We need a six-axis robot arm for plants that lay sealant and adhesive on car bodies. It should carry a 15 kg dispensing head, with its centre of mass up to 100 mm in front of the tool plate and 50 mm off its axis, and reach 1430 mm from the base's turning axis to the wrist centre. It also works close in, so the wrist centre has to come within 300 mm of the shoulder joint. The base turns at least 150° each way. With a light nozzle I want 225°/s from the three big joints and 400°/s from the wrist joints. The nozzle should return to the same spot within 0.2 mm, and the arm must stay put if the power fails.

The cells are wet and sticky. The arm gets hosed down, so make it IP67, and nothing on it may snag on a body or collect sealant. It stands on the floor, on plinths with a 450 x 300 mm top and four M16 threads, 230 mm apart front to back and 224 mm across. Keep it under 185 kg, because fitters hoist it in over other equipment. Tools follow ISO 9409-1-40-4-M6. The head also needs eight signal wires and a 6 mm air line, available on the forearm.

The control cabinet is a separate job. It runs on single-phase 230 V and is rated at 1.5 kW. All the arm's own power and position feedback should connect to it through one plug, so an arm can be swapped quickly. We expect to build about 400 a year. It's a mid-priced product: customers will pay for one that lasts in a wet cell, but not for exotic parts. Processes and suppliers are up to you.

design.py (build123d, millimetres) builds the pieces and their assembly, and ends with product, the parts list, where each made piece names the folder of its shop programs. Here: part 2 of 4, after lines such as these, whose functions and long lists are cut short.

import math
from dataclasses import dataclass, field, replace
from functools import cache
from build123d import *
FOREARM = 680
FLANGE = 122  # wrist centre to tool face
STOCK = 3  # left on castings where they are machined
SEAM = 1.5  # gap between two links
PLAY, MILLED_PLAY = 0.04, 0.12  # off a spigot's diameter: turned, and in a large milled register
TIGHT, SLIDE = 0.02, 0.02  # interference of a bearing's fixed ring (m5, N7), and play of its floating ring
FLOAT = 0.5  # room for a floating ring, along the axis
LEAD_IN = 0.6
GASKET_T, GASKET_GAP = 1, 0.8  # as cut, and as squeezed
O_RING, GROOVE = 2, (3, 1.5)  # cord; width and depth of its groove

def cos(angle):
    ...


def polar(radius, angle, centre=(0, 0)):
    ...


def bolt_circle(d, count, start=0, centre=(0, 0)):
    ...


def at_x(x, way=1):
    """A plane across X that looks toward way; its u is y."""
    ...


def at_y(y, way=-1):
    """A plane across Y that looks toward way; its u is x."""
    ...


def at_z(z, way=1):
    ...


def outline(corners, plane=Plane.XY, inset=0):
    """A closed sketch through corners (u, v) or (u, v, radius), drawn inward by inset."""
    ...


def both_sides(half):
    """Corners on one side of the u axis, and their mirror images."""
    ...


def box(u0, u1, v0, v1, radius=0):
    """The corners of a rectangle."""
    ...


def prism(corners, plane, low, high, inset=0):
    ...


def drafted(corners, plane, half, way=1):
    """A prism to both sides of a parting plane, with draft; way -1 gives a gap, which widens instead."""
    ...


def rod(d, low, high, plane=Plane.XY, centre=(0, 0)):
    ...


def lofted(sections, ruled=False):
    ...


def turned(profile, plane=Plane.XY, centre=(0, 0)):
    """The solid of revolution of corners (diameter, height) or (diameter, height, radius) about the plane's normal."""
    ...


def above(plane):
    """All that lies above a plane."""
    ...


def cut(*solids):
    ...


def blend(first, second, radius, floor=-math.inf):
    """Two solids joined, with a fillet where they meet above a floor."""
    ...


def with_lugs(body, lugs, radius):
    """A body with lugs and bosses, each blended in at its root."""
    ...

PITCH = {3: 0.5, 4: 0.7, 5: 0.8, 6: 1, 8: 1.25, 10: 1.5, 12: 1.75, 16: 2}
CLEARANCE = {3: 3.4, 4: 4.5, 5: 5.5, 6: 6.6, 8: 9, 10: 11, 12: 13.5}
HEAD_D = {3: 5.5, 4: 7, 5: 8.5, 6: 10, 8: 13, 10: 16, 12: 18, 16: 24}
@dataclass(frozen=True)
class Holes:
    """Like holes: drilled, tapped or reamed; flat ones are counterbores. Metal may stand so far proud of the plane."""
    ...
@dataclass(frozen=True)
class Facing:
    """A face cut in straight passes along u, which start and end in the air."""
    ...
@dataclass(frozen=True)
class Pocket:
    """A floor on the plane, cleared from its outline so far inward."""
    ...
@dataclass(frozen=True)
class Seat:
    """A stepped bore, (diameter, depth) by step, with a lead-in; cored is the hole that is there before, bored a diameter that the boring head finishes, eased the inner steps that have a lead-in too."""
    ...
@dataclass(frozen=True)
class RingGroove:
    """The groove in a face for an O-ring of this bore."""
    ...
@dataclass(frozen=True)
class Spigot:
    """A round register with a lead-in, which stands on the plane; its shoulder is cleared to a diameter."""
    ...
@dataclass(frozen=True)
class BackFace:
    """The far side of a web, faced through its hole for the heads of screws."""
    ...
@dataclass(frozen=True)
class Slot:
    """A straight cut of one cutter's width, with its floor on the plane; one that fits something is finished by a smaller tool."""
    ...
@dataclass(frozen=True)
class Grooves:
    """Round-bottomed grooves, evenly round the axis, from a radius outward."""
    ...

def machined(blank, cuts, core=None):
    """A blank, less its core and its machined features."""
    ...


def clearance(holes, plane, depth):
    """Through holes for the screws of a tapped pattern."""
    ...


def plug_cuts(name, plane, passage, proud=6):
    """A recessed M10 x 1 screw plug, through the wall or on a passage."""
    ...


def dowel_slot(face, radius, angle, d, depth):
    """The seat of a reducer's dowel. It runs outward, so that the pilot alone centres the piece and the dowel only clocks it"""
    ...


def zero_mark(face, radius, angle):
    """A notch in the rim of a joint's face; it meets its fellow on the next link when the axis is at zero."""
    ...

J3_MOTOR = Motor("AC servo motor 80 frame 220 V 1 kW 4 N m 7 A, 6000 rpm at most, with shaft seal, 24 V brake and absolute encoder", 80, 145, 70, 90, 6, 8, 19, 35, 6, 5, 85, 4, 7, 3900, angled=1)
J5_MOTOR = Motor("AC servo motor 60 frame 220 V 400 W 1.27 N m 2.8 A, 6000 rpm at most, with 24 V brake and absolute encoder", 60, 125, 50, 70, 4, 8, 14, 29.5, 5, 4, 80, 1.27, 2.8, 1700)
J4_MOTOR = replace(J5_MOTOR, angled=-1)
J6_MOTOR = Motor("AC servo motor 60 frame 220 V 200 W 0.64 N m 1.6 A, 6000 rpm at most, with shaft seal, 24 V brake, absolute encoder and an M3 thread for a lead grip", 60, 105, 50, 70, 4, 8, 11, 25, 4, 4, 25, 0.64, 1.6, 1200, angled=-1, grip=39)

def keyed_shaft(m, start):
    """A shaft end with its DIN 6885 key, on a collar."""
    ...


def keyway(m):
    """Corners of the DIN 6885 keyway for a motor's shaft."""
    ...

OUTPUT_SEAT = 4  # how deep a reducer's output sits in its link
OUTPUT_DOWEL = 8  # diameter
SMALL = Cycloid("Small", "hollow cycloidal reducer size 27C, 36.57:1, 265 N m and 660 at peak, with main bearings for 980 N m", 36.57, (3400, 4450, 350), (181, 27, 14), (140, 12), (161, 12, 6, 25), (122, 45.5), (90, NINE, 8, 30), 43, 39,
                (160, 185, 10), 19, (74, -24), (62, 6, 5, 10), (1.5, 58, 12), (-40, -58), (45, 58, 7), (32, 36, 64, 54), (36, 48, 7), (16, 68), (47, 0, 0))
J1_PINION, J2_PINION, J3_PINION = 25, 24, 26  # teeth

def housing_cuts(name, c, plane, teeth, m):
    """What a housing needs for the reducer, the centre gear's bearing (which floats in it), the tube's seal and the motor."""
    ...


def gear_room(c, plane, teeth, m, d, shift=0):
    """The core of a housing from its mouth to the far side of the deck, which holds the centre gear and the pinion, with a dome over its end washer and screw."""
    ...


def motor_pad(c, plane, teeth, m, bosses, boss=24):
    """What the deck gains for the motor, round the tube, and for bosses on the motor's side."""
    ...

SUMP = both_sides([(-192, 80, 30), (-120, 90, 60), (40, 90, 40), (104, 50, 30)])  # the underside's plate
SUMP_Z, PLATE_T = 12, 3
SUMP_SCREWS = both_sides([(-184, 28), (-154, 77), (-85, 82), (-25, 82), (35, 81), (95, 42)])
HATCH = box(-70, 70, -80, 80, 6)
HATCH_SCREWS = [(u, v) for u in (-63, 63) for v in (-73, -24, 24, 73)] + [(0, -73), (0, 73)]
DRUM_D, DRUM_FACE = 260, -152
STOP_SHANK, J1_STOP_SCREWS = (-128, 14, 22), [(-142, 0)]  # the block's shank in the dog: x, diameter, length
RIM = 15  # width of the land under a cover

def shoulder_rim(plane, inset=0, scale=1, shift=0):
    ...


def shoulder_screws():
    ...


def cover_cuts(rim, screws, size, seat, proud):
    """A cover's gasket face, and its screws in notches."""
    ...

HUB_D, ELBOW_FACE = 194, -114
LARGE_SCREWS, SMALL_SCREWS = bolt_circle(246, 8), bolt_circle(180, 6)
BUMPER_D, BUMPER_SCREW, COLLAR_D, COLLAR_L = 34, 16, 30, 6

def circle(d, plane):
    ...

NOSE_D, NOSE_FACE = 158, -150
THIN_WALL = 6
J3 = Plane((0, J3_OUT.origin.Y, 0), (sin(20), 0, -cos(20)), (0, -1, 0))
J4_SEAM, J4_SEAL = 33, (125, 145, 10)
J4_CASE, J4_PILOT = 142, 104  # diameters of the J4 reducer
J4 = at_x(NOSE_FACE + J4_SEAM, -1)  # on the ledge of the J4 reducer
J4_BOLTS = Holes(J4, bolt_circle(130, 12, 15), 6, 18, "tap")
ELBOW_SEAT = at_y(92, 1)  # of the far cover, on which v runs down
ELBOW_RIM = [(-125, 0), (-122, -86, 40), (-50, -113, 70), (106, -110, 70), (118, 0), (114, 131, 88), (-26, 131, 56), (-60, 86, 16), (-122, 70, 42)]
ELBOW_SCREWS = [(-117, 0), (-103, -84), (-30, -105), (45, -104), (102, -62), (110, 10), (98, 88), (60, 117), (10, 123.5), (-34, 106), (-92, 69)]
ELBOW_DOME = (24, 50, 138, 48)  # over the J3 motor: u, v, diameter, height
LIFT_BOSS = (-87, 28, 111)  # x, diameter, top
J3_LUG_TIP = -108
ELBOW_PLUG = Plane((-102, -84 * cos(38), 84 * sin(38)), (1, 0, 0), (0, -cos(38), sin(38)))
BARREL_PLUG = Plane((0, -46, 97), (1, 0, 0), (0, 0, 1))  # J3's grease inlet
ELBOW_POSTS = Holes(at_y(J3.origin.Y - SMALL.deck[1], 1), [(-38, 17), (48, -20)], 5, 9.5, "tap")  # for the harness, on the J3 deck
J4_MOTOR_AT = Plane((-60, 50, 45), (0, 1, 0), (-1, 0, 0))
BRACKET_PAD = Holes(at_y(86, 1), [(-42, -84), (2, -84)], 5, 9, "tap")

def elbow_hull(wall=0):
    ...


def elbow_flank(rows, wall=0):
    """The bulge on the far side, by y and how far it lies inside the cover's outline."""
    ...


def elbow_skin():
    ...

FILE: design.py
@cache
def elbow_core():
    deck, seat, mouth, pilot = SMALL.deck[0] - 8, ELBOW_SEAT.origin.Y, J4_CASE + 1 - 2 * STOCK, J4_PILOT - 2 * STOCK
    gear_case = [rod(HUB_D + 12, -SMALL.ledge, 70, J3), rod(152, deck, 0, J3), rod(65, deck, 0, J3, (SMALL.offset(J3_PINION), 0)), *motor_pad(SMALL, J3, J3_PINION, J3_MOTOR, ()),
                 *[rod(18, -12, 2, ELBOW_POSTS.plane, p) for p in ELBOW_POSTS.at], rod(22, -36, 14, BARREL_PLUG)]
    with BuildPart() as core:
        add([elbow_hull(THIN_WALL), elbow_flank([(11, 8), (50, 0), (seat - 13, 0)], THIN_WALL)])
        cut(above(J4.offset(-16)), above(ELBOW_SEAT.offset(-13.5)))
        add(prism(ELBOW_RIM, ELBOW_SEAT, -15, 12, RIM))
        cut(*gear_case, prism(box(-52, 12, -125, -77, 6), BRACKET_PAD.plane, -16, STOCK), rod(26, 82, 120, centre=(LIFT_BOSS[0], 0)), rod(24, -10, 0, ELBOW_PLUG))
        add([*gear_room(SMALL, J3, J3_PINION, J3_MOTOR, 137), turned([(0, J4_SEAM + 12), (mouth, J4_SEAM + 12), (mouth, STOCK, 3), (pilot, STOCK), (pilot, -20), (0, -20)], J4)])
    return core.part


ELBOW_CUTS = {
    "barrel face": Facing(J3.offset(SMALL.seam), (-102, 102, -102, 102), STOCK),
    **housing_cuts("J3", SMALL, J3, J3_PINION, J3_MOTOR),
    "stop lug face": Slot(at_y(J3_LUG_TIP), (-117.5, -45), (-117.5, 45), 40, 6),
    "J3 zero mark": Slot(at_y(J3_LUG_TIP + 2), (-110, 0), (-103, 0), 3, 2),
    "J4 zero mark": Slot(at_y(2 - NOSE_D / 2), (NOSE_FACE - 4, 0), (NOSE_FACE + 5, 0), 3, 4),
    "cover seat": Facing(ELBOW_SEAT, (-130, 125, -120, 138), STOCK),
    "cover screws": Holes(ELBOW_SEAT, ELBOW_SCREWS, 4, 8.5, "tap"),
    "J4 bracket pad": Pocket(BRACKET_PAD.plane, box(-60, 20, -96, -70, 7), STOCK + 3, 13, 12),
    "J4 bracket screws": BRACKET_PAD,
    "clip post seats": Holes(ELBOW_POSTS.plane, ELBOW_POSTS.at, 20, 0, "flat", proud=STOCK + 1),
    "clip posts": ELBOW_POSTS,
    "nose face": Facing(J4.offset(J4_SEAM), (-85, 85, -85, 85), STOCK),
    "J4 seal and reducer seats": Seat(J4.offset(J4_SEAM), [(J4_SEAL[1], J4_SEAL[2]), (J4_CASE + 1, J4_SEAM), (J4_PILOT, J4_SEAM + 17)], J4_PILOT - 2 * STOCK, eased=(J4_PILOT,)),
    "J4 reducer bolts": J4_BOLTS,
    "lifting boss": Slot(at_z(LIFT_BOSS[2]), (LIFT_BOSS[0] - 4, -40), (LIFT_BOSS[0] - 4, 40), 40, 2),
    "lifting thread": Holes(at_z(LIFT_BOSS[2]), [(LIFT_BOSS[0], 0)], 10, 20, "tap"),  # for an eyebolt DIN 580 M10, whose shank is 17 long
    **plug_cuts("J3 grease inlet", BARREL_PLUG, 32, 14),
    **plug_cuts("purge air plug", ELBOW_PLUG, 0, 10),
}


def make_elbow():
    return machined(elbow_skin(), ELBOW_CUTS, elbow_core())


@cache
def elbow_cover_skin():
    u, v, d, high = ELBOW_DOME
    with BuildPart() as part:
        loft([outline(ELBOW_RIM, at_z(h), inset) for h, inset in ((-STOCK, 0.3), (4, 1), (10, 9))], ruled=True)
        add(turned([(0, 6), (d + 1, 6), (d - 5, high, 22), (0, high)], centre=(u, v)))
    return part.part


@cache
def elbow_cover_core():
    u, v, d, high = ELBOW_DOME
    with BuildPart() as core:
        loft([outline(ELBOW_RIM, at_z(h), inset) for h, inset in ((-STOCK - 1, RIM - 0.5), (5, RIM))])
        add(turned([(0, -STOCK - 1), (d - 9, -STOCK - 1), (d - 15, high - 5, 17), (0, high - 5)], centre=(u, v)))
    return core.part


ELBOW_COVER_CUTS = cover_cuts(outline(ELBOW_RIM), ELBOW_SCREWS, 4, 4, 9)


def make_elbow_cover():
    return machined(elbow_cover_skin(), ELBOW_COVER_CUTS, elbow_cover_core())


# ------------------------------------------------------------------ neck: the spacer between J4 and the forearm; heights as on J4
NECK_FRONT, NECK_D, NECK_BORE = 101, 154, 88
J4_OUTPUT, J4_FACE, NECK_WEB = 110, 30, 12  # the reducer's output, its height, and the web on it
NECK_OUTSIDE = [(J4_SEAL[0] - 2 * LEAD_IN, J4_FACE - 8), (J4_SEAL[0], J4_FACE - 8 + LEAD_IN), (J4_SEAL[0], J4_SEAM + SEAM), (NOSE_D - 1, J4_SEAM + SEAM), (NOSE_D, J4_SEAM + SEAM + 0.5), (NECK_D, NECK_FRONT - 0.5), (NECK_D - 1, NECK_FRONT)]
NECK_INSIDE = [(J4_OUTPUT + 2 * LEAD_IN, J4_FACE - 8), (J4_OUTPUT, J4_FACE - 8 + LEAD_IN), (J4_OUTPUT, J4_FACE), (54, J4_FACE), (54, J4_FACE + NECK_WEB), (NECK_BORE, J4_FACE + NECK_WEB), (NECK_BORE, NECK_FRONT - LEAD_IN), (NECK_BORE + 2 * LEAD_IN, NECK_FRONT)]
NECK_ROOM = [(0, 46), (130, 46, 6), (130, 84, 6), (0, 84)]
J4_OUTPUT_BOLTS = Holes(at_z(J4_FACE), bolt_circle(74, 12, 15), 6, 15, "tap")
FORK_BOLTS = Holes(at_z(NECK_FRONT), [polar(52, angle) for angle in (-10, -35, -145, 145)], 8, 17, "tap", through=True)  # spaced so that their access plugs lie behind the wrist's tail
J4_DOWEL, FORK_DOWEL = [(37, 0)], [(0, 54)]
NECK_PLUG = Plane((-74, 0, 61), (0, 0, 1), (-1, 0, 0))
NECK_CUTS = {
    "forearm bolts": FORK_BOLTS,
    "forearm O-ring": RingGroove(at_z(NECK_FRONT), 120),
    "forearm dowel": Holes(at_z(NECK_FRONT), FORK_DOWEL, 6, 8, "ream"),
    "output bolts": clearance(J4_OUTPUT_BOLTS, at_z(J4_FACE, -1), NECK_WEB),
    "output dowel slot": dowel_slot(at_z(J4_FACE, -1), J4_DOWEL[0][0], 0, 6, 8),
    **plug_cuts("leak test plug", NECK_PLUG, 0),
    "J4 zero mark": Slot(NECK_PLUG.offset(3), (-30, 0), (-21, 0), 3, 3),
}


def make_neck():
    return machined(turned(NECK_OUTSIDE + NECK_INSIDE[::-1]), NECK_CUTS, turned(NECK_ROOM))


# ------------------------------------------------------------------ forearm
FORK_END = FOREARM + J4.origin.X - NECK_FRONT  # x from the wrist centre
FORK_HALF, FORK_HIGH, GAP_HALF = 90, 59, 70
# x, top in the middle, edge of the top (y, z), edge of the side (y, z), side in the middle
FORK_ROWS = [(292, 58.8, (80, 58), (87, 52), 89), (340, 62.5, (80, 57), (88, 51), 89.5), (392, 69, (68, 53), (87, 43), 89.5), (430, 73.5, (55, 53), (77, 39), 84), (FORK_END + STOCK, 77, polar(77, 50), polar(77, 30), 77)]
FORK_GAP = [(-70, -GAP_HALF), (112, -GAP_HALF, 12), (140, -20, 50), (138, 14, 30), (121, 36, 10), (122, 62, 8), (84, 60, 20), (64, GAP_HALF, 20), (-70, GAP_HALF)]
PAD_X, PAD_TOP, PAD_HOLES = 255, 66, (-16, 16)
COVER_PLAN = both_sides([(-56.5, 56.5, 56.5), (325, 56.5, 120), (391, 44, 5)])
COVER_ROWS = [(-STOCK, -0.2, 0), (6, 1, 0.5), (13, 7, 12), (18, 15, 36), (20, 22, 60)]  # height, inset, how much shorter at the rear
COVER_SCREWS = [(-50, 0)] + [(x, side * z) for x, z in ((-21, 45.4), (46, 50), (119, 50), (192, 50), (258, 50), (319, 50), (381, 39)) for side in (1, -1)]
CHEEK_FLOOR = 82  # y of the seats for the J5 reducer and the stub
CHEEK_BOLTS = bolt_circle(80, 8, 22.5)
J5 = at_y(-CHEEK_FLOOR, 1)
J5_MOTOR_AT = Plane((210, -71, 0), (-1, 0, 0), (0, -1, 0))
J5_PLATE_SCREWS = Holes(J5_MOTOR_AT, [(u, v) for u in (-46, 46) for v in (-28, 28)], 5, 9, "tap")
USER_PORT = Plane((426, *polar(-80, 27)), (1, 0, 0), (0, *polar(-1, 27)))  # sunk below the skin all round, so that its sealing ring has a whole face
AIR_PORT = Plane((420, 81, 0), (1, 0, 0), (0, 1, 0))
FORK_CLIPS = Holes(at_y(77, 1), [(195, -14), (250, -17)], 5, 9, "tap")  # on ribs under the roof, for the J6 leads and their coupler
ROOF_CLIP = Holes(at_y(12, 1), [(355, -19)], 5, 9, "tap")  # likewise, after J4
# the neck bolts and their driver go in straight through plugged holes in the fork's throat; the one nearest a cheek lies shallow, so that the drill's chuck clears the fork
THROAT = {name: Holes(at_x(x, -1), spots, 16, 8, "tap", through=True, fine=1.5) for name, x, spots in (("shallow", 123, FORK_BOLTS.at[:1]), ("deep", 134, FORK_BOLTS.at[1:]))}


def fork_section(x, top, edge, corner, side, wall=0):
    edge, corner = Vector(edge[0] - wall * 0.8, edge[1] - wall), Vector(corner[0] - wall, corner[1] - wall * 0.8)
    bulge = (corner + edge) * 0.5 + Vector(edge.Y - corner.Y, corner.X - edge.X) * (0.044 + (FORK_END + STOCK - x) / 1200)
    with BuildSketch() as section:
        with BuildLine():
            for s in (1, -1):
                ThreePointArc((s * corner.X, -corner.Y), (s * (side - wall), 0), (s * corner.X, corner.Y))
                ThreePointArc((-edge.X, s * edge.Y), (0, s * (top - wall)), (edge.X, s * edge.Y))
                for t in (1, -1):
                    ThreePointArc((s * corner.X, t * corner.Y), (s * bulge.X, t * bulge.Y), (s * edge.X, t * edge.Y))
        make_face()
    return at_x(x) * section.face()


@cache
def fork_skin():
    side = both_sides([(-FORK_HIGH, FORK_HIGH, FORK_HIGH), (325, FORK_HIGH, 120), (391, 46.5, 7), (392, 0)])
    beam = lofted([outline(side, at_y(y), inset) for y, inset in ((-FORK_HALF - STOCK, 2.6), (-FORK_HALF + 1, 2.5), (-FORK_HALF + 5, 0), (FORK_HALF - 5, 0), (FORK_HALF - 1, 2.5), (FORK_HALF + STOCK, 2.6))], ruled=True)
    pads = [lofted([outline(box(PAD_X - 7, PAD_X + 7, -23, 23, 7), at_z(way * z), -grow) for z, grow in ((56, 4), (PAD_TOP + 2, 0))]) for way in (1, -1)]
    with BuildPart() as part:
        add(with_lugs(beam, pads, 5))
        loft([fork_section(*row) for row in FORK_ROWS])
        cut(drafted(FORK_GAP, Plane.XY, 62, -1))
        add(turned([(0, 0), (NECK_BORE + 9, 0), (NECK_BORE + 6, 4 + STOCK), (0, 4 + STOCK)], at_x(FORK_END)))
    return part.part


@cache
def fork_core():
    solid_front = prism(FORK_GAP, Plane.XY, -60, 60, -7.5)
    pads = [prism(box(u - 11, u + 11, side * 18, side * 60, 5), J5_MOTOR_AT, -16, STOCK) for u in (-46, 46) for side in (1, -1)]
    ribs = [prism(box(u - 9, u + 9, -80, v + 8, 5), holes.plane, -15, STOCK) for holes in (FORK_CLIPS, ROOF_CLIP) for u, v in holes.at]
    with BuildPart() as core:
        add(prism(box(-FORK_HALF + 14, FORK_HALF - 14, THIN_WALL - FORK_HIGH, FORK_HIGH - THIN_WALL, 6), at_x(0), 110, 335))
        loft([fork_section(*row, wall=THIN_WALL + 1) for row in FORK_ROWS[1:]])
        cut(above(at_x(FORK_END - 12 - STOCK)))
        add(prism(COVER_PLAN, at_y(0), -FORK_HALF - 12, FORK_HALF + 12, 13))
        cut(solid_front, rod(100, -CHEEK_FLOOR - STOCK, CHEEK_FLOOR + STOCK, at_y(0)), *pads, rod(30, -13, 4, USER_PORT), *ribs)
        cut(*[rod(27, -holes.depth, 16, holes.plane, p) for holes in THROAT.values() for p in holes.at], rod(30, -13, 2, AIR_PORT))
        cut(*[rod(14, FORK_HALF - 16, FORK_HALF + STOCK, at_y(0, way), p) for p in COVER_SCREWS[-2:] for way in (1, -1)])
        add([rod(64, GAP_HALF - 4, CHEEK_FLOOR + 5, at_y(0, way)) for way in (1, -1)])
        add(rod(64, -20, 16, at_x(FORK_END)))
    return core.part


def cheek_cuts(name, way):
    seat, floor = at_y(way * FORK_HALF, way), at_y(way * CHEEK_FLOOR, way)
    return {
        f"{name} cover seat": Facing(seat, (-65, 400, -63, 63), STOCK),
        f"{name} cover screws": Holes(seat, COVER_SCREWS, 4, 9, "tap"),
        f"{name} recess": Seat(seat, [(89, FORK_HALF - CHEEK_FLOOR)], 64),
        f"{name} bore": Seat(floor, [(70, CHEEK_FLOOR - GAP_HALF + 1)], 64, lead_in=1),
        f"{name} bolts": Holes(floor, CHEEK_BOLTS, 4, 7.1, "tap"),
    }


FORK_CUTS = {
    **cheek_cuts("belt side", -1),
    "J5 motor plate pads": Pocket(J5_MOTOR_AT, box(-62, 62, -40, 40, 10), STOCK, 26, 16),
    "J5 motor plate screws": J5_PLATE_SCREWS,
    "J4 zero mark": Slot(at_y(2 - NECK_D / 2), (FORK_END - 6, 0), (FORK_END - 1, 0), 3, 4),
    **cheek_cuts("cable side", 1),
    "clip seats": Holes(FORK_CLIPS.plane, FORK_CLIPS.at, 20, 0, "flat", proud=STOCK + 1),
    "clip screws": FORK_CLIPS,
    "roof clip seat": Holes(ROOF_CLIP.plane, ROOF_CLIP.at, 20, 0, "flat", proud=STOCK + 1),
    "roof clip screw": ROOF_CLIP,
    "air port recess": Seat(AIR_PORT.offset(9), [(24, 9)], lead_in=0),
    "air port": Holes(AIR_PORT, [(0, 0)], 16, 14, "tap", through=True, fine=1.5),
    "spigot end": Facing(at_x(FORK_END + 4), (-80, 80, -80, 80), STOCK),
    "spigot and rear face": Spigot(at_x(FORK_END), NECK_BORE - MILLED_PLAY, 4, NECK_D + 8),
    "cable hole": Seat(at_x(FORK_END + 4), [(70, 20)], 64),
    "bolt faces": BackFace(at_x(FORK_END - 12), 120, 70),
    "neck bolts": Holes(at_x(FORK_END), [(u, -v) for u, v in FORK_BOLTS.at], CLEARANCE[FORK_BOLTS.d], 12, through=True),
    "neck dowel": Holes(at_x(FORK_END), [(u, -v) for u, v in FORK_DOWEL], 6, 8, "ream"),
    **{f"{name} pad": Slot(at_z(way * PAD_TOP, way), (PAD_X, -36), (PAD_X, 36), 20, 2) for name, way in (("upper", 1), ("lower", -1))},
    **{f"{name} pad threads": Holes(at_z(way * PAD_TOP, way), [(PAD_X, y) for y in PAD_HOLES], 5, 7, "tap") for name, way in (("upper", 1), ("lower", -1))},
    "J5 zero mark": Slot(at_z(FORK_HIGH - 2), (0, GAP_HALF - 1), (0, GAP_HALF + 6), 3, 2),
    **{f"{name} access spot faces": Holes(holes.plane, holes.at, 17, 0, "flat", proud=14) for name, holes in THROAT.items()},
    **{f"{name} access holes": holes for name, holes in THROAT.items()},
    "user port recess": Seat(USER_PORT.offset(15), [(24, 15)], lead_in=0),
    "user port": Holes(USER_PORT, [(0, 0)], 16, 14, "tap", through=True, fine=1.5),
}


def make_forearm():
    return machined(fork_skin(), FORK_CUTS, fork_core())


def side_cover_rows(rows):
    return lofted([outline([(x - rear * (x > 0), *rest) for x, *rest in COVER_PLAN], at_z(h), inset) for h, inset, rear in rows], ruled=True)


@cache
def side_cover_skin():
    return side_cover_rows(COVER_ROWS)


@cache
def side_cover_core():
    return side_cover_rows([(-STOCK - 1, 12.5, 0), (5, 13.3, 2), (11, 16, 20), (15.5, 22, 52)])


SIDE_COVER_CUTS = {**cover_cuts(outline(COVER_PLAN), COVER_SCREWS, 4, 3.5, 15), "room for the cheek bolts": Seat(at_z(0, -1), [(90, 2.5)], 84, lead_in=0)}


def make_side_cover():
    return machined(side_cover_skin(), SIDE_COVER_CUTS, side_cover_core())


# ------------------------------------------------------------------ wrist body
BARREL_D, WRIST_HALF, WRIST_FACE = 116, 68, -72
WRIST_NOSE = [(0, 0), (104, 0), (106, 52, 6), (114, 60, 3), (114, STOCK - WRIST_FACE), (0, STOCK - WRIST_FACE)]
WRIST_TAIL = both_sides([(8, 57), (70, 49, 5)])
J5_FACE, J5_WEB, J5_SEAL, STUB_BEARING = -48, 9, (70, 85, 7), (55, 72, 9)
STUB_SEAT = STUB_BEARING[1] - TIGHT  # N7: a tighter seat would take the play out of this thin bearing
ADAPTER_SPIGOT = 82
J5_OUTPUT_AT, J5_DOWEL = bolt_circle(48, 8, 22.5), [(24, 0)]
J6 = at_x(WRIST_FACE + 2, -1)  # on the floor of the adapter, under the J6 reducer
RING_BOLTS = Holes(at_x(WRIST_FACE, -1), bolt_circle(100, 12), 4, 9.5, "tap")


@cache
def wrist_skin():
    with BuildPart() as part:
        add(prism(WRIST_TAIL, at_y(0), -70, 70))
        add(drafted(box(0, 69, -62, 43, 4), Plane.XY, 60), mode=Mode.INTERSECT)
        add(blend(rod(BARREL_D, -WRIST_HALF - STOCK, WRIST_HALF + STOCK, at_y(0)), turned(WRIST_NOSE, at_x(0, -1)), 6))
    return part.part


@cache
def wrist_core():
    with BuildPart() as core:
        add([rod(100, -36, 40, at_y(0, 1)), prism(box(-36, 36, -42, 42, 8), at_x(0), 0, 62), prism(box(-36, 40, -36, 36, 12), at_x(0), -53, 0)])
        add([rod(76, 50, 84, at_x(0, -1)), rod(58, 30, 80, at_y(0, 1)), rod(28, 30, 80, at_y(0)), rod(56, 3 - J5_FACE, 80, at_y(0))])
    return core.part


WRIST_CUTS = {
    "reducer side": Facing(at_y(-WRIST_HALF), (-62, 62, -62, 62), STOCK),
    "seal and output seats": Seat(at_y(-WRIST_HALF), [(J5_SEAL[1], J5_SEAL[2]), (72, 14), (62, WRIST_HALF + J5_FACE)], 28, eased=(62,)),
    "output bolts": Holes(at_y(J5_FACE), J5_OUTPUT_AT, CLEARANCE[4], J5_WEB + STOCK, through=True),
    "output dowel slot": dowel_slot(at_y(J5_FACE), J5_DOWEL[0][0], 0, 4, 5),
    "stub side": Facing(at_y(WRIST_HALF, 1), (-62, 62, -62, 62), STOCK),
    "seal and bearing seats": Seat(at_y(WRIST_HALF, 1), [(J5_SEAL[1], J5_SEAL[2]), (STUB_SEAT, 22), (66, 29)], 58, bored=STUB_SEAT, eased=(STUB_SEAT,)),
    "J5 zero mark": zero_mark(at_y(WRIST_HALF, 1), BARREL_D / 2, 270),
    "bolt faces": Seat(at_y(J5_FACE + J5_WEB + STOCK, 1), [(58, STOCK)], 28, proud=1, lead_in=0),
    "nose face": Facing(RING_BOLTS.plane, (-62, 62, -62, 62), STOCK),
    "adapter seat": Seat(RING_BOLTS.plane, [(ADAPTER_SPIGOT, 22)], 76, bored=ADAPTER_SPIGOT),
    "ring screws": RING_BOLTS,
}


def make_wrist():
    return machined(wrist_skin(), WRIST_CUTS, wrist_core())


# ------------------------------------------------------------------ turned pieces
@dataclass(frozen=True)
class Turning:
    """Outside and inside of a turned piece: corners (diameter, height) from its lower end up; and features cut after."""

    outside: list
    inside: list
    cuts: dict = field(default_factory=dict)
    groove: tuple = ()  # floor's diameter, from, to

    @property
    def o_ring(self):
        return self.groove[0] - 0.5

    @property
    def o_ring_at(self):
        return Pos(0, 0, sum(self.groove[1:]) / 2)

    def part(self):
        with BuildPart() as part:
            revolve(outline([(d / 2, z) for d, z in self.outside + self.inside[::-1]], Plane.XZ), Axis.Z)
            if self.groove:
                cut(rod(500, *self.groove[1:]) - rod(*self.groove))
            if self.cuts:
                cut(*[solid for feature in self.cuts.values() for solid in feature.solids()])
        return part.part


def start(d, z, size=LEAD_IN):
    """The lower end of a diameter, chamfered; a bore takes a negative size."""
    return [(d - 2 * size, z), (d, z + abs(size))]


def end(d, z, size=LEAD_IN):
    return [(d, z - abs(size)), (d - 2 * size, z)]


def ring(bore, d, low, high):
    return Turning([(d, low), (d, high)], [(bore, low), (bore, high)])


def counterbored(plane, at, size, sunk, through):
    return {"screw recesses": Holes(plane.offset(-sunk), at, {4: 8, 5: 10, 6: 11}[size], 0, "flat", proud=sunk), "screw holes": Holes(plane.offset(-sunk), at, CLEARANCE[size], through - sunk, through=True)}


def o_ring_groove(d, low):
    """The groove in a spigot of this diameter, for the O-ring that seals it."""
    return d - 2 * GROOVE[1], low, low + GROOVE[0]


# ------------------------------------------------------------------ spur stages of J1 to J3
PRESSURE_ANGLE, BACKLASH = 20, 0.08
TOOTH_LEAD_IN = 1.5  # on the ends that slide into mesh, while 24 V holds the motor's brake open


def tooth_form(module, teeth):
    """A sketch of involute teeth, one of them on +x."""
    pitch = module * teeth / 2
    base, root, tip = pitch * cos(PRESSURE_ANGLE), pitch - 1.25 * module, pitch + module

    def involute(r):
        return math.degrees(math.tan(math.acos(base / r)) - math.acos(base / r))

    def half(r):
        return 90 / teeth - math.degrees(BACKLASH / 2 / pitch) + involute(pitch) - involute(max(r, base))

    low, edges = max(root, base), []
    for k in range(teeth):
        middle = 360 * k / teeth
        for side in (-1, 1):
            edges.append(Edge.make_three_point_arc(*[polar(r, middle + side * half(r)) for r in (low, (low + tip) / 2, tip)]))
            if root < low:
                edges.append(Edge.make_line(*[polar(r, middle + side * half(r)) for r in (root, low)]))
        edges.append(Edge.make_three_point_arc(*[polar(tip, middle + side * half(tip)) for side in (-1, 0, 1)]))
        edges.append(Edge.make_three_point_arc(*[polar(root, middle + turn) for turn in (half(root), 180 / teeth, 360 / teeth - half(root))]))
    return Face(Wire(edges))


def gear_cut(blank, module, teeth, low, high):
    """A blank with teeth cut between two heights."""
    with BuildPart() as part:
        add(blank)
        extrude(at_z(low) * (Face.make_rect(400, 400) - tooth_form(module, teeth)), high - low, (0, 0, 1), mode=Mode.SUBTRACT)
    return part.part


def centre_gear_blank(c):
    """It turns round the guard tube, on the reducer's input and a ball bearing."""
    (module, teeth, width), (seat, _, deep), deck, size = c.gear, c.bearing, c.deck[0], c.gear_bolts[2]
    tip, bore, low = module * (teeth + 2), c.tube[1] + 3, c.gear_top - width
    return Turning([*start(seat + TIGHT, deck - deep), (seat + TIGHT, deck), (seat + 4, deck), (seat + 4, low), *start(tip, low, TOOTH_LEAD_IN), (tip, c.gear_top)],
                   [*start(bore, deck - deep, -0.4), (bore, c.coupling[1]), (c.coupling[0], c.coupling[1]), *end(c.coupling[0], c.gear_top, -0.4)],
                   counterbored(at_z(low, -1), c.gear_holes.at, size, size + 0.5, width - 2))


def make_centre_gear(c):
    return gear_cut(centre_gear_blank(c).part(), *c.gear[:2], c.gear_top - c.gear[2], c.gear_top)


def pinion_teeth(c, m):
    """Heights between which a pinion has teeth, over its motor's face."""
    return m.shaft_length - c.gear[2] - 1, m.shaft_length + 0.5


def pinion_blank(c, teeth, m):
    (low, high), tip, hub = pinion_teeth(c, m), c.gear[0] * (teeth + 2), m.shaft + 13
    return Turning([*start(hub, m.collar), (hub, low), (tip, low), *end(tip, high, TOOTH_LEAD_IN)], [*start(m.shaft, m.collar, -LEAD_IN), (m.shaft, high)])


def keyed(blank, m, low, high):
    with BuildPart() as part:
        add(blank)
        cut(prism(keyway(m), Plane.XY, low, high))
    return part.part


def make_pinion(c, teeth, m):
    return keyed(gear_cut(pinion_blank(c, teeth, m).part(), c.gear[0], teeth, *pinion_teeth(c, m)), m, 0, 50)


END_WASHER_T = 3


def end_washer(m):
    return Flat(END_WASHER_T, circle(m.shaft + 6, Plane.XY), holes=((CLEARANCE[m.end_screw], [(0, 0)]),))


# ------------------------------------------------------------------ guard tubes, which keep the harness off the gears
TUBE_FLANGE = 3


def guard_tube(bore, d, flange, pilot, screws, low, long=5, groove=()):
    face = screws.plane.origin.Z
    top = face + TUBE_FLANGE
    return Turning([*start(d, low), (d, face - long), *start(pilot - PLAY, face - long, 0.4), (pilot - PLAY, face), (flange, face), *end(flange, top, 0.4)], [*start(bore, low, -1), *end(bore, top, -2)],
                   {"screw holes": clearance(screws, at_z(top), TUBE_FLANGE)}, groove)


def cycloid_tube(c):
    """It is the inner wall of the grease room too: a lip seal runs on its end, and an O-ring seals its pilot."""
    return guard_tube(*c.tube[:3], c.bore, c.tube_holes, c.deck[1], 9, o_ring_groove(c.bore, c.output[1] - 6))


# ------------------------------------------------------------------ bought reducers: case, output and input of each
def unit_part(turning, *holes):
    return replace(turning, cuts=dict(enumerate(holes))).part()


def make_cycloid_case(c):
    (_, flange, sunk), low, top, bore, size = c.case, -c.pilot[1], c.output[1] - 2 * OUTPUT_SEAT, c.output[0] + 0.4, c.case_bolts[2]
    d, body = c.case[0] - MILLED_PLAY, c.pilot[0] - MILLED_PLAY
    return unit_part(Turning([*start(body, low), (body, 0), *start(d, 0), (d, flange), (body, flange), *end(body, top)], [(bore, low), (bore, top)]),
                     Holes(at_z(sunk), c.case_at, HEAD_D[size] + 1, 0, "flat", proud=flange - sunk), Holes(at_z(sunk), c.case_at, CLEARANCE[size], sunk, through=True), c.case_groove)


def make_cycloid_carrier(c):
    low, (d, face), sleeve = -c.pilot[1], c.output, c.bore + 10.4
    return unit_part(Turning([(d - PLAY, low), *end(d - PLAY, face)], [(sleeve, low), (sleeve, 0.5), (c.bore, 0.5), *end(c.bore, face, -LEAD_IN)]),
                     c.output_holes, c.tube_holes, Holes(at_z(face), c.dowel_at, OUTPUT_DOWEL, 11, "flat"))


def make_cycloid_input(c):
    (d, low), high, bore = c.coupling, -c.pilot[1] - 0.5, c.tube[1] + 3
    return unit_part(Turning([*start(d - PLAY, low, 0.4), (d - PLAY, high), (c.bore + 10, high), (c.bore + 10, 0)], [(bore, low), (bore, 0)]), c.gear_holes)

J4_UNIT = "hollow strain wave reducer size 32, 50:1, 140 N m and 281 at peak, sealed and greased, with crossed roller bearing for 580 N m"  # the forearm tilts it with 170 N m at rest, and 530 at J3's peak
J4_FLANGE, J4_BORE, J4_COUPLING = 12, 29, -25
J4_TUBE_SCREWS = Holes(at_z(J4_FACE), bolt_circle(42, 3, 60), 3, 7, "tap")
J4_PULLEY_SCREWS = Holes(at_z(J4_COUPLING, -1), bolt_circle(43, 4), 4, 8, "tap", through=True)
J4_TUBE = guard_tube(22, 26, 50, J4_BORE, J4_TUBE_SCREWS, -50)  # it ends 8 past the pulley's screws


def make_j4_case():
    return unit_part(Turning([*start(J4_PILOT - PLAY, -15), (J4_PILOT - PLAY, 0), (J4_CASE, 0), (J4_CASE, J4_FLANGE), (117, J4_FLANGE), (117, 18)], [(38.4, -15), (38.4, -6.5), (90.4, -6.5), (90.4, 18)]), clearance(J4_BOLTS, at_z(J4_FLANGE), J4_FLANGE))


def make_j4_output():
    return unit_part(Turning([(90, -6), (90, 18.4), (J4_OUTPUT - PLAY, 18.4), *end(J4_OUTPUT - PLAY, J4_FACE)], [(40.4, -6), (40.4, 16), (J4_BORE, 16), (J4_BORE, J4_FACE)]),
                     J4_OUTPUT_BOLTS, J4_TUBE_SCREWS, Holes(at_z(J4_FACE), J4_DOWEL, 6, 9, "flat"))


def make_j4_input():
    low = J4_COUPLING
    return unit_part(Turning([*start(33 - PLAY, low - 3, 0.4), (33 - PLAY, low), (54, low), (54, low + 8), (38, low + 8), (38, -6), (40, -6), (40, 15.5)], [(J4_BORE, low - 3), (J4_BORE, 15.5)]), J4_PULLEY_SCREWS)


J5_UNIT = "strain wave reducer size 20, 50:1, 44 N m and 73 at peak, sealed and greased, with crossed roller bearing and input shaft"
CHEEK_FLANGE, J5_OUTPUT = (88, 6), CHEEK_FLOOR + J5_FACE  # diameter and thickness; height of the output face
J5_OUTPUT_BOLTS = Holes(at_z(J5_OUTPUT), J5_OUTPUT_AT, 4, 8, "tap")
J5_SHAFT = replace(J5_MOTOR, collar=CHEEK_FLANGE[1] + 1, shaft_length=18.5)  # the input shaft, seen from the belt
CHEEK_GROOVE = o_ring_groove(J5_SEAL[0], 4)
J5_STEP, J5_NOSE = 8, 26
J5_SLEEVE = (69.3, J5_NOSE - J5_STEP)  # the seal's stainless track: it covers the case from the O-ring to the nose, and passes the cheek's bore
J5_CASE = Turning([(CHEEK_FLANGE[0], -CHEEK_FLANGE[1]), (CHEEK_FLANGE[0], 0), (J5_SEAL[0] - PLAY, 0), (J5_SEAL[0] - PLAY, J5_STEP), (J5_SLEEVE[0], J5_STEP), *end(J5_SLEEVE[0], J5_NOSE)],
                  [(20.4, -CHEEK_FLANGE[1]), (20.4, 8), (62.4, 8), (62.4, J5_NOSE)], groove=CHEEK_GROOVE)


def make_j5_case():
    return unit_part(J5_CASE, Holes(at_z(0), CHEEK_BOLTS, CLEARANCE[4], CHEEK_FLANGE[1], through=True))


def make_j5_output():
    return unit_part(Turning([(62 - PLAY, 8.5), *end(62 - PLAY, J5_OUTPUT)], [(0, 8.5), (0, J5_OUTPUT)]), J5_OUTPUT_BOLTS, Holes(at_z(J5_OUTPUT), J5_DOWEL, 4, 6, "flat"))


def make_j5_input():
    return keyed_shaft(J5_SHAFT, -8)


J6_UNIT = "strain wave reducer size 17, 50:1, 34 N m and 44 at peak, with crossed roller bearing"
J6_CASE, J6_OUTPUT, J6_MOTOR_FACE = (70, 18), (50, 29), -14  # diameter and height of each; the motor's face
J6_BOLTS = Holes(Plane.XY, bolt_circle(62, 8, 22.5), 3, 8, "tap")
J6_OUTPUT_BOLTS, J6_DOWEL = Holes(at_z(J6_OUTPUT[1]), bolt_circle(17, 6), 4, 8, "tap"), [(19, 0)]
J6_HUB_TOP = J6_MOTOR_FACE + J6_MOTOR.shaft_length + 0.5


def make_j6_case():
    return unit_part(ring(J6_OUTPUT[0] + 0.4, J6_CASE[0] - PLAY, 0, J6_CASE[1]), clearance(J6_BOLTS, at_z(J6_CASE[1]), J6_CASE[1]))


def make_j6_output():
    d, face = J6_OUTPUT
    return unit_part(Turning([(d - PLAY, 1), *end(d - PLAY, face)], [(42, 1), (42, J6_HUB_TOP + 0.5), (14, J6_HUB_TOP + 0.5), (14, J6_HUB_TOP + 3), (8, J6_HUB_TOP + 3), (8, face)]),
                     J6_OUTPUT_BOLTS, Holes(at_z(face), J6_DOWEL, 4, 6, "flat"))


def make_j6_input():
    low, floor = J6_MOTOR_FACE + J6_MOTOR.collar, J6_HUB_TOP - 0.4
    with BuildPart() as part:
        add(Turning([(20, low), (20, 2), (41.5, 2), (41.5, J6_HUB_TOP)], [*start(J6_MOTOR.shaft, low, -0.5), (J6_MOTOR.shaft, J6_HUB_TOP)]).part())
        add(ring(CLEARANCE[J6_MOTOR.end_screw], 13, floor, J6_HUB_TOP + 2).part())
        cut(prism(keyway(J6_MOTOR), Plane.XY, low, floor))
    return part.part


# ------------------------------------------------------------------ belt stages of J4 and J5, HTD 5M
BELT_PITCH, BELT_WIDTH, BELT_BACK, GROOVE_D, GROOVE_DEEP = 5, 9, 1.7, 3.3, 2.2
J4_TEETH, J5_TEETH = (30, 36), (20, 32)  # on the motor, on the reducer
TEETH_AT, FLANGE_T = (19, 30), 1.5  # over the motor's face
MOUNT_T, BRACKET_T = 4, 5  # the J5 motor's plate, the J4 motor's bracket


def pulley_d(teeth):
    return round(teeth * BELT_PITCH / math.pi - 1.14, 2)


def grooves(teeth, plane, deep):
    return {"belt grooves": Grooves(plane.offset(-deep), teeth, pulley_d(teeth) / 2 - GROOVE_DEEP + GROOVE_D / 2, GROOVE_D, deep)}


def motor_pulley(teeth):
    m, (low, high), d = J5_MOTOR, TEETH_AT, pulley_d(teeth)
    return Turning([*start(26, m.collar), (26, low - FLANGE_T), (d + 7, low - FLANGE_T), (d + 7, low), (d, low), (d, high)], [*start(m.shaft, m.collar, -0.5), (m.shaft, high)], grooves(teeth, at_z(high), high - low))


def make_motor_pulley(teeth):
    return keyed(motor_pulley(teeth).part(), J5_MOTOR, 0, 40)


def pulley_flange(teeth):
    return Flat(FLANGE_T, circle(pulley_d(teeth) + 7, Plane.XY), holes=((CLEARANCE[J5_MOTOR.end_screw], [(0, 0)]),))


J4_PULLEY_T = 13
J4_PULLEY = Turning([(pulley_d(J4_TEETH[1]) - 7, 0), (pulley_d(J4_TEETH[1]) - 7, 1), (pulley_d(J4_TEETH[1]), 1), (pulley_d(J4_TEETH[1]), J4_PULLEY_T)], [*start(33, 0, -0.4), (33, J4_PULLEY_T)],
                    {**grooves(J4_TEETH[1], at_z(J4_PULLEY_T), J4_PULLEY_T - 0.5), "screw holes": clearance(J4_PULLEY_SCREWS, at_z(J4_PULLEY_T), J4_PULLEY_T)})
J5_PULLEY_TOP = J5_SHAFT.shaft_length + 0.5
J5_PULLEY = Turning([*start(26, J5_SHAFT.collar, 0.4), (26, 8.5), (pulley_d(J5_TEETH[1]), 8.5), (pulley_d(J5_TEETH[1]), J5_PULLEY_TOP)], [*start(J5_SHAFT.shaft, J5_SHAFT.collar, -0.5), (J5_SHAFT.shaft, J5_PULLEY_TOP)],
                    grooves(J5_TEETH[1], at_z(J5_PULLEY_TOP), J5_PULLEY_TOP - 8))


def make_j5_pulley():
    return keyed(J5_PULLEY.part(), J5_SHAFT, 0, 40)


def make_belt(teeth, to):
    """Round a motor pulley on the origin and the reducer's pulley."""
    # only its back is drawn, without the teeth
    span, turn = math.hypot(*to), math.degrees(math.atan2(to[1], to[0]))

    def loop(grow):
        a, b = (pulley_d(n) / 2 + grow for n in teeth)
        lean = 90 + math.degrees(math.asin((b - a) / span))
        with BuildSketch() as sketch:
            with BuildLine():
                ThreePointArc(*[polar(a, turn + t) for t in (lean, 180, -lean)])
                ThreePointArc(*[polar(b, turn + t, to) for t in (lean, 0, -lean)])
                for t in (lean, -lean):
                    Line(polar(a, turn + t), polar(b, turn + t, to))
            make_face()
        return sketch.face()

    with BuildPart() as part:
        extrude(at_z((sum(TEETH_AT) - BELT_WIDTH) / 2 + 0.5) * (loop(BELT_BACK) - loop(0.02)), BELT_WIDTH, (0, 0, 1))
    return part.part


# ------------------------------------------------------------------ wrist pieces
# the stub carries the far side of the wrist and lets the J6 cables through; the bearing floats on it
STUB_SHOULDER = CHEEK_FLOOR - WRIST_HALF + 22 - STUB_BEARING[2]
STUB = Turning([*start(CHEEK_FLANGE[0], -CHEEK_FLANGE[1], 0.4), (CHEEK_FLANGE[0], 0), (J5_SEAL[0] - PLAY, 0), *end(J5_SEAL[0] - PLAY, STUB_SHOULDER - 2),
                (59, STUB_SHOULDER - 2), (59, STUB_SHOULDER - FLOAT), (STUB_BEARING[0] - SLIDE, STUB_SHOULDER - FLOAT), *end(STUB_BEARING[0] - SLIDE, STUB_SHOULDER + STUB_BEARING[2])],
               [*start(44, -CHEEK_FLANGE[1], -3), *end(44, STUB_SHOULDER + STUB_BEARING[2], -1)],
               {"screw holes": Holes(at_z(-CHEEK_FLANGE[1], -1), CHEEK_BOLTS, CLEARANCE[4], CHEEK_FLANGE[1], through=True)}, CHEEK_GROOVE)

RING_D, RING_BODY, RING_AT, J6_SEAL = 108, 92, (2, 7, 14, 37), (60, 70, 7)  # heights: the wrist's face, the adapter's, the screws', the ring's
ADAPTER_GROOVE = o_ring_groove(ADAPTER_SPIGOT, -3.5)
J6_MOTOR_SCREWS = Holes(at_z(J6_MOTOR_FACE, -1), J6_MOTOR.holes, J6_MOTOR.screw, 8, "tap")
ADAPTER = Turning([*start(ADAPTER_SPIGOT - PLAY, J6_MOTOR_FACE), (ADAPTER_SPIGOT - PLAY, RING_AT[0]), (RING_D, RING_AT[0]), *end(RING_D, RING_AT[1], 0.4)],
                  [*start(J6_MOTOR.pilot, J6_MOTOR_FACE, -0.4), (J6_MOTOR.pilot, J6_MOTOR_FACE + 3.5), (30, J6_MOTOR_FACE + 3.5), (30, 0), (J6_CASE[0], 0), *end(J6_CASE[0], RING_AT[1], -0.4)],
                  {"reducer screws": J6_BOLTS, "ring screw holes": clearance(RING_BOLTS, at_z(RING_AT[1]), RING_AT[1] - RING_AT[0]), "ring O-ring": RingGroove(at_z(RING_AT[1]), ADAPTER_GROOVE[0] - 0.5),
                   "motor screws": J6_MOTOR_SCREWS, "motor O-ring": RingGroove(J6_MOTOR_SCREWS.plane, J6_MOTOR.o_ring)}, ADAPTER_GROOVE)
RING = Turning([*start(RING_D, RING_AT[1], 0.4), *end(RING_D, RING_AT[2]), (RING_BODY, RING_AT[2]), *end(RING_BODY, RING_AT[3], 2.5)],
               [*start(J6_CASE[0], RING_AT[1], -0.4), (J6_CASE[0], 23), (64, 23), (64, RING_AT[3] - J6_SEAL[2]), (J6_SEAL[1], RING_AT[3] - J6_SEAL[2]), *end(J6_SEAL[1], RING_AT[3], -0.4)],
               {"screw holes": clearance(RING_BOLTS, at_z(RING_AT[1], -1), RING_AT[2] - RING_AT[1]), "J6 zero mark": Slot(at_z(RING_AT[3] - 1), (38, 0), (48, 0), 3, 1)})

# its face is ISO 9409-1-40-4-M6: 50 outside, 25 bore, four M6 and a 6 dowel on 40; three more M6 lie between them; at zero the dowel hole points to the ring's mark
TOOL_FACE, FLANGE_STEP, TOOL_HOLES = FLANGE + J6.origin.X, 41, bolt_circle(40, 8)
FLANGE_SLEEVE = (RING_AT[3] + 0.5, 12.5)  # top and length of the seal's track
FLANGE_FLOOR = TOOL_FACE - 14  # of the bore, where its own screws sit on bonded seals
FLANGE_RELIEF = (32, J6_OUTPUT[1] + 0.3)  # diameter and floor: the seat bears on its outer ring, where friction has the longer arm
TOOL_FLANGE = Turning([*start(J6_SEAL[0], J6_OUTPUT[1] - 4), *end(J6_SEAL[0], FLANGE_STEP, 1), (50, FLANGE_STEP), *end(50, TOOL_FACE)],
                      [*start(J6_OUTPUT[0], J6_OUTPUT[1] - 4, -0.4), (J6_OUTPUT[0], J6_OUTPUT[1]), (FLANGE_RELIEF[0], J6_OUTPUT[1]), FLANGE_RELIEF, (0, FLANGE_RELIEF[1]),
                       (0, FLANGE_FLOOR), (25, FLANGE_FLOOR), *end(25, TOOL_FACE, -LEAD_IN)],
                      {"tool threads": Holes(at_z(TOOL_FACE), TOOL_HOLES[1:], 6, 9, "tap"), "tool dowel": Holes(at_z(TOOL_FACE), TOOL_HOLES[:1], 6, 8, "ream"),
                       "screw holes": Holes(at_z(FLANGE_FLOOR), J6_OUTPUT_BOLTS.at, 4.2, FLANGE_FLOOR - J6_OUTPUT[1], through=True), "output dowel slot": dowel_slot(at_z(J6_OUTPUT[1], -1), J6_DOWEL[0][0], 0, 4, 5)})

GRIP_THREAD = J6_MOTOR.grip_threads[0]
GRIP_WIDE, GRIP_LONG, GRIP_HIGH, GRIP_SEAT, GRIP_SQUEEZE = 30, 10, 8, 5, 0.4  # it passes the adapter's seat with the motor


def make_lead_grip():
    """A saddle that clamps both J6 leads to the motor's flank. They are plugged in and clamped on the bench, and drawn out through the stub as the drive slides in."""
    with BuildPart() as part:
        extrude(outline([(-GRIP_WIDE / 2, 0), (GRIP_WIDE / 2, 0), (GRIP_WIDE / 2, GRIP_HIGH, 4), (-GRIP_WIDE / 2, GRIP_HIGH, 4)], at_y(0)), GRIP_LONG / 2, both=True)
        for side, d in ((1, POWER_D["J6"]), (-1, ENCODER_D)):
            u = J6_MOTOR.socket(side)[0][1]
            extrude(outline(box(u - d / 2, u + d / 2, -d, d - GRIP_SQUEEZE, d / 2), at_y(0)), GRIP_LONG, both=True, mode=Mode.SUBTRACT)
        cut(rod(CLEARANCE[GRIP_THREAD.d], 0, GRIP_SEAT), rod(HEAD_D[GRIP_THREAD.d] + 1, GRIP_SEAT, GRIP_HIGH))
    return part.part


# ------------------------------------------------------------------ stops: the J1 block on the shoulder's dog, and the collars of the J2 and J3 bumpers
# The pads and sleeves take a blow at teaching speed, and the steel and the arm's buttresses hold the drive's peak torque; at speed it is the controller that brakes in time.
STOP_COLLAR = Turning([*start(COLLAR_D, 0, 0.4), *end(COLLAR_D, COLLAR_L, 0.4)], [*start(BUMPER_SCREW + 0.5, 0, -0.4), *end(BUMPER_SCREW + 0.5, COLLAR_L, -LEAD_IN)])
STOP_X, STOP_HALF, STOP_HIGH = (-150, -120), 7.5, 15
STOP_PAD = (28, 14, 3)  # on each flank; it meets the lug at 172 degrees
STOP_CUTS = {**counterbored(at_z(0, -1), J1_STOP_SCREWS, 6, 7, STOP_HIGH), "shank": Spigot(Plane((STOP_SHANK[0], 0, STOP_HIGH)), STOP_SHANK[1] - PLAY, STOP_SHANK[2], 54)}


def stop_blank():
    return prism(box(*STOP_X, -STOP_HALF, STOP_HALF), Plane.XY, 0, STOP_HIGH + STOP_SHANK[2])


def make_stop_block():
    """Its shank takes the blow into the dog; the screw holds it in and keeps it from turning."""
    return machined(stop_blank(), STOP_CUTS)


def make_stop_pad():
    long, wide, thick = STOP_PAD
    return Flat(thick, outline(box(-long / 2, long / 2, -wide / 2, wide / 2, 1))).part()


# ------------------------------------------------------------------ plates and gaskets
@dataclass(frozen=True)
class Flat:
    """A piece cut from sheet: its outline, windows (sketches), round holes (d, places) and tapped holes (size, places)."""

    thick: float
    rim: Face
    windows: tuple = ()
    holes: tuple = ()
    taps: tuple = ()

    def sketch(self):
        with BuildSketch() as sketch:
            add(self.rim)
            for window in self.windows:
                add(window, mode=Mode.SUBTRACT)
            for d, places in (*self.holes, *self.taps):
                with Locations(*places):
                    Circle(d / 2, mode=Mode.SUBTRACT)
        return sketch.face()

    def part(self):
        with BuildPart() as part:
            extrude(self.sketch(), self.thick, (0, 0, 1))
        return part.part


def slot(u, v, d, along_u, along_v=0):
    return outline(box(u - (d + along_u) / 2, u + (d + along_u) / 2, v - (d + along_v) / 2, v + (d + along_v) / 2, d / 2))


def gasket(rim, window, screws, size):
    return Flat(GASKET_T, rim, (window,), ((CLEARANCE[size], screws),))


UNDERSIDE_PLATE = Flat(PLATE_T, outline(SUMP, inset=1), holes=((CLEARANCE[5], SUMP_SCREWS),))
PANEL_T, PANEL_RIM = 15, 4  # the connector plate is thick inside the opening, so that its threads are blind
SOCKET_V, BOARD_V, CELL_V = -14, 36, -45
SOCKET, SOCKET_WINDOW = (93, 43), (65, 35)  # heavy-duty connector, size 10B
SOCKET_SCREWS = [(u, SOCKET_V + v) for u in (-41.5, 41.5) for v in (-16, 16)]
BOARD, BOARD_T, BOARD_POST = (96, 50), 1.6, 10
BOARD_HOLES = [(u, v) for u in (-44, 44) for v in (-21, 21)]
USER_INLETS = Holes(at_z(PANEL_T), [(-41, -51), (41, -51)], 16, PANEL_T, "tap", through=True, fine=1.5)  # the tool's signals, and its air
CELL_CLIP = (14.5, 14, 10)  # bore, from its middle to its screw, height of its post
CELL_POST, POST_STUD = (0, CELL_V - CELL_CLIP[1]), {3: 6, 5: 7}


def socket_outline(size, radius):
    return outline(box(-size[0] / 2, size[0] / 2, SOCKET_V - size[1] / 2, SOCKET_V + size[1] / 2, radius))


PANEL_BLANK = Flat(PANEL_T, outline(HATCH), (socket_outline(SOCKET_WINDOW, 2),))
PANEL_LAND = [(-64, -95), (-64, 95)], [(64, 95), (64, -95)], [(85, -74), (-85, -74)], [(-85, 74), (85, 74)]  # four passes of a 20 cutter
PANEL_CUTS = {
    "plate screws": Holes(at_z(PANEL_T), HATCH_SCREWS, CLEARANCE[5], PANEL_RIM, through=True),
    "connector screws": Holes(at_z(PANEL_T), SOCKET_SCREWS, 4, 7, "tap"),
    "user inlets": USER_INLETS,
    **{f"gasket land, side {k}": Slot(at_z(PANEL_T - PANEL_RIM, -1), *ends, 20, PANEL_T - PANEL_RIM) for k, ends in enumerate(PANEL_LAND, 1)},
    "board posts": Holes(at_z(0, -1), [(u, -BOARD_V - v) for u, v in BOARD_HOLES], 3, 7, "tap"),
    "battery post": Holes(at_z(0, -1), [(CELL_POST[0], -CELL_POST[1])], 5, 8.5, "tap"),
}


def make_connector_plate():
    return machined(PANEL_BLANK.part(), PANEL_CUTS)


J5_PLATE = Flat(MOUNT_T, outline(box(-55, 55, -36, 36, 4)), tuple(slot(u, v, CLEARANCE[5], 5) for u, v in J5_PLATE_SCREWS.at), ((J5_MOTOR.pilot + 0.2, [(0, 0)]),), ((J5_MOTOR.screw, J5_MOTOR.holes),))
GASKETS = {
    "Underside gasket": gasket(outline(SUMP, inset=1), outline(SUMP, inset=15), SUMP_SCREWS, 5),
    "Connector gasket": gasket(outline(HATCH), outline(HATCH, inset=14), HATCH_SCREWS, 5),
    "Socket gasket": gasket(socket_outline(SOCKET, 4), socket_outline(SOCKET_WINDOW, 2), SOCKET_SCREWS, 4),
    "Shoulder gasket": gasket(shoulder_rim(Plane.XY, 1), shoulder_rim(Plane.XY, RIM), shoulder_screws(), 5),
    "Large round gasket": gasket(circle(DRUM_D - 2, Plane.XY), circle(DRUM_D - 2 * RIM, Plane.XY), LARGE_SCREWS, 5),
    "Small round gasket": gasket(circle(HUB_D - 3, Plane.XY), circle(HUB_D - 2 * RIM, Plane.XY), SMALL_SCREWS, 4),
    "Elbow gasket": gasket(outline(ELBOW_RIM, inset=1), outline(ELBOW_RIM, inset=RIM), ELBOW_SCREWS, 4),
    "Side gasket": gasket(outline(COVER_PLAN, inset=0.8), outline(COVER_PLAN, inset=12), COVER_SCREWS, 4),
}


# the J4 motor's bracket, in the motor's frame: a leg on its face, bent at u over its whole width into a foot, which leads the motor's heat into the elbow's pad
BRACKET_FOOT = BRACKET_PAD.plane.origin.Y - J4_MOTOR_AT.origin.Y
BRACKET_BEND = (-42, 31)  # v from and to
BRACKET_LEG = [(-31, -31, 4), (18, -31), (24, BRACKET_BEND[0]), (BRACKET_FOOT - BRACKET_T, BRACKET_BEND[0]), (BRACKET_FOOT - BRACKET_T, BRACKET_BEND[1]), (-31, BRACKET_BEND[1], 4)]
BRACKET_SLOTS = [(x - J4_MOTOR_AT.origin.X, v + J4_MOTOR_AT.origin.Z) for x, v in BRACKET_PAD.at]  # behind the face, v
BRACKET_SOLE = [(BRACKET_T, BRACKET_BEND[1]), (BRACKET_T, BRACKET_BEND[0]), (7, BRACKET_BEND[0]), (11, -49, 2), (71, -49, 4), (71, -10, 8), (30, BRACKET_BEND[1], 8)]


def bracket_leg():
    return Flat(BRACKET_T, outline(BRACKET_LEG), holes=((J4_MOTOR.pilot + 0.2, [(0, 0)]),), taps=((J4_MOTOR.screw, J4_MOTOR.holes),))


def bracket_sole():
    return Flat(BRACKET_T, outline(BRACKET_SOLE), tuple(slot(u, v, CLEARANCE[5], 0, 4) for u, v in BRACKET_SLOTS))


def make_j4_bracket():
    t = BRACKET_T
    with BuildPart() as part:
        extrude(bracket_leg().sketch(), t, (0, 0, 1))
        extrude(Plane((BRACKET_FOOT, 0, 0), (0, 0, -1), (1, 0, 0)) * bracket_sole().sketch(), t, (1, 0, 0))
        revolve(Plane.XY * outline(box(BRACKET_FOOT, BRACKET_FOOT + t, *BRACKET_BEND), at_z(-t)), Axis((BRACKET_FOOT - t, 0, -t), (0, -1, 0)), 90)
    return part.part


# ------------------------------------------------------------------ encoder relay and battery board
ENCODER_SOCKETS = [(u, v) for v in (17, 7) for u in (-26, 0, 26)]
HEADER_AT, CELL_SOCKET, SPARE_SOCKET = (-16, -16), (32, -17), (21, -17)


def make_board():
    return Flat(BOARD_T, outline(box(-BOARD[0] / 2, BOARD[0] / 2, -BOARD[1] / 2, BOARD[1] / 2, 3)), holes=((3.2, BOARD_HOLES),)).part()


# ------------------------------------------------------------------ standard parts
SOCKET_AF = {3: 2.5, 4: 3, 5: 4, 6: 5, 8: 6, 10: 8, 12: 10, 16: 14}


def hexagon(across, low, high):
    return prism(bolt_circle(across / cos(30), 6), Plane.XY, low, high)


@cache
def make_screw(kind, d, length):
    """ISO 4762 cap screw or ISO 7380 button screw."""
    head = [(HEAD_D[d], 0), *end(HEAD_D[d], d, d / 10)] if kind == "ISO4762" else [(1.9 * d, 0), (1.9 * d, 0.09 * d), (1.7 * d, 0.23 * d), (0.8 * d, 0.55 * d)]
    top = head[-1][1]
    with BuildPart() as part:
        add(turned([(0, -length), *start(d, -length, min(0.12 * d, 0.6)), (d, 0), *head, (0, top)]))
        cut(hexagon(SOCKET_AF[d] if kind == "ISO4762" else 0.6 * d, 0.45 * top, top))
    return part.part


def make_dowel(d, length):
    return Turning([*start(d, 0, d / 10), *end(d, length, d / 10)], [(0, 0), (0, length)]).part()


def make_o_ring(bore):
    with BuildPart() as part:
        Torus((bore + O_RING) / 2, O_RING / 2)
    return part.part


def make_lip_seal(bore, d, wide):
    """Its back is on z = 0, its main lip toward -z, with grease between that and the dust lip; both lie a little inside the shaft, and its rubber jacket is oversize."""
    wall = (d - bore) / 6
    with BuildPart() as part:
        add(turned([(d + 0.3, 0), (d + 0.3, -wide), (d - 2 * wall, -wide), (d - 2 * wall, -wall), (bore + 2.5 * wall, -wall), (bore + 1.6 * wall, -0.7 * wide), (bore - 0.3, -0.7 * wide), (bore - 0.3, -0.5 * wide),
                    (bore + 1.4, -0.35 * wide), (bore + 1.4, -0.2 * wide), (bore - 0.1, -0.1 * wide), (bore - 0.1, 0)]))
    return part.part


SLEEVE_WALL, SLEEVE_GRIP = 0.3, 0.08


def make_sleeve(d, high):
    """A hard stainless track for a lip seal, on a soft spigot: it hangs from the shoulder, on z = 0."""
    return ring(d - SLEEVE_GRIP, d + 2 * SLEEVE_WALL, LEAD_IN - high, 0).part()


def make_washer(bore, d, thick):
    return ring(bore, d, 0, thick).part()


def make_race(bearing, outer):
    """One ring of a deep-groove ball bearing."""
    # the row of balls is a band on the inner ring, in the outer ring's groove
    bore, d, wide = bearing
    middle, band, play = (bore + d) / 2, (3 * d + bore) / 4, 0.05 if outer else -0.05
    low, high = 0.3 * wide - play, 0.7 * wide + play
    track = [(size + 4 * play, z) for size, z in ((middle, 0), (middle, low), (band, low), (band, high), (middle, high), (middle, wide))]
    if outer:
        return Turning([*start(d, 0, 0.3), *end(d, wide, 0.3)], track).part()
    return Turning(track, [*start(bore, 0, -0.3), *end(bore, wide, -0.3)]).part()


def make_plug(d, length, head, high):
    with BuildPart() as part:
        add(turned([(0, -length), *start(d, -length), (d, 0), (head, 0), *end(head, high, 0.4), (0, high)]))
        cut(hexagon(d / 2, high - 5, high))
    return part.part


def make_bumper():
    """The urethane sleeve, which is stretched over the screw's head and down to the collar."""
    return ring(HEAD_D[BUMPER_SCREW] - 1, BUMPER_D, COLLAR_L, COLLAR_L + BUMPER_SCREW).part()


FITTING_THREAD = 13


def make_fitting(bore, nose, high):
    """A panel socket or air fitting on M16 x 1.5: its lead or hose goes into the bore behind, the user's into the nose."""
    return Turning([*start(16, -FITTING_THREAD), (16, 0), (21, 0), (21, 4), (nose, 4), *end(nose, high, 0.8)], [(bore, -FITTING_THREAD), (bore, high - 3), (nose - 6, high - 3), (nose - 6, high)]).part()


def post_threads(d, high):
    return [{"male": True, "d": d, "pitch": PITCH[d], "from": [0, 0, 0], "to": [0, 0, -POST_STUD[d]]}, {"male": False, "d": d, "pitch": PITCH[d], "from": [0, 0, high], "to": [0, 0, high - d - 3]}]


def make_post(d, high):
    """A hexagon spacer with a stud below and a thread above."""
    with BuildPart() as part:
        add([hexagon({3: 5.5, 5: 8}[d], 0, high), rod(d, -POST_STUD[d], 0)])
        cut(rod(d, high - d - 3, high))
    return part.part


CLIP_T, CLIP_WIDE = 1.5, 12
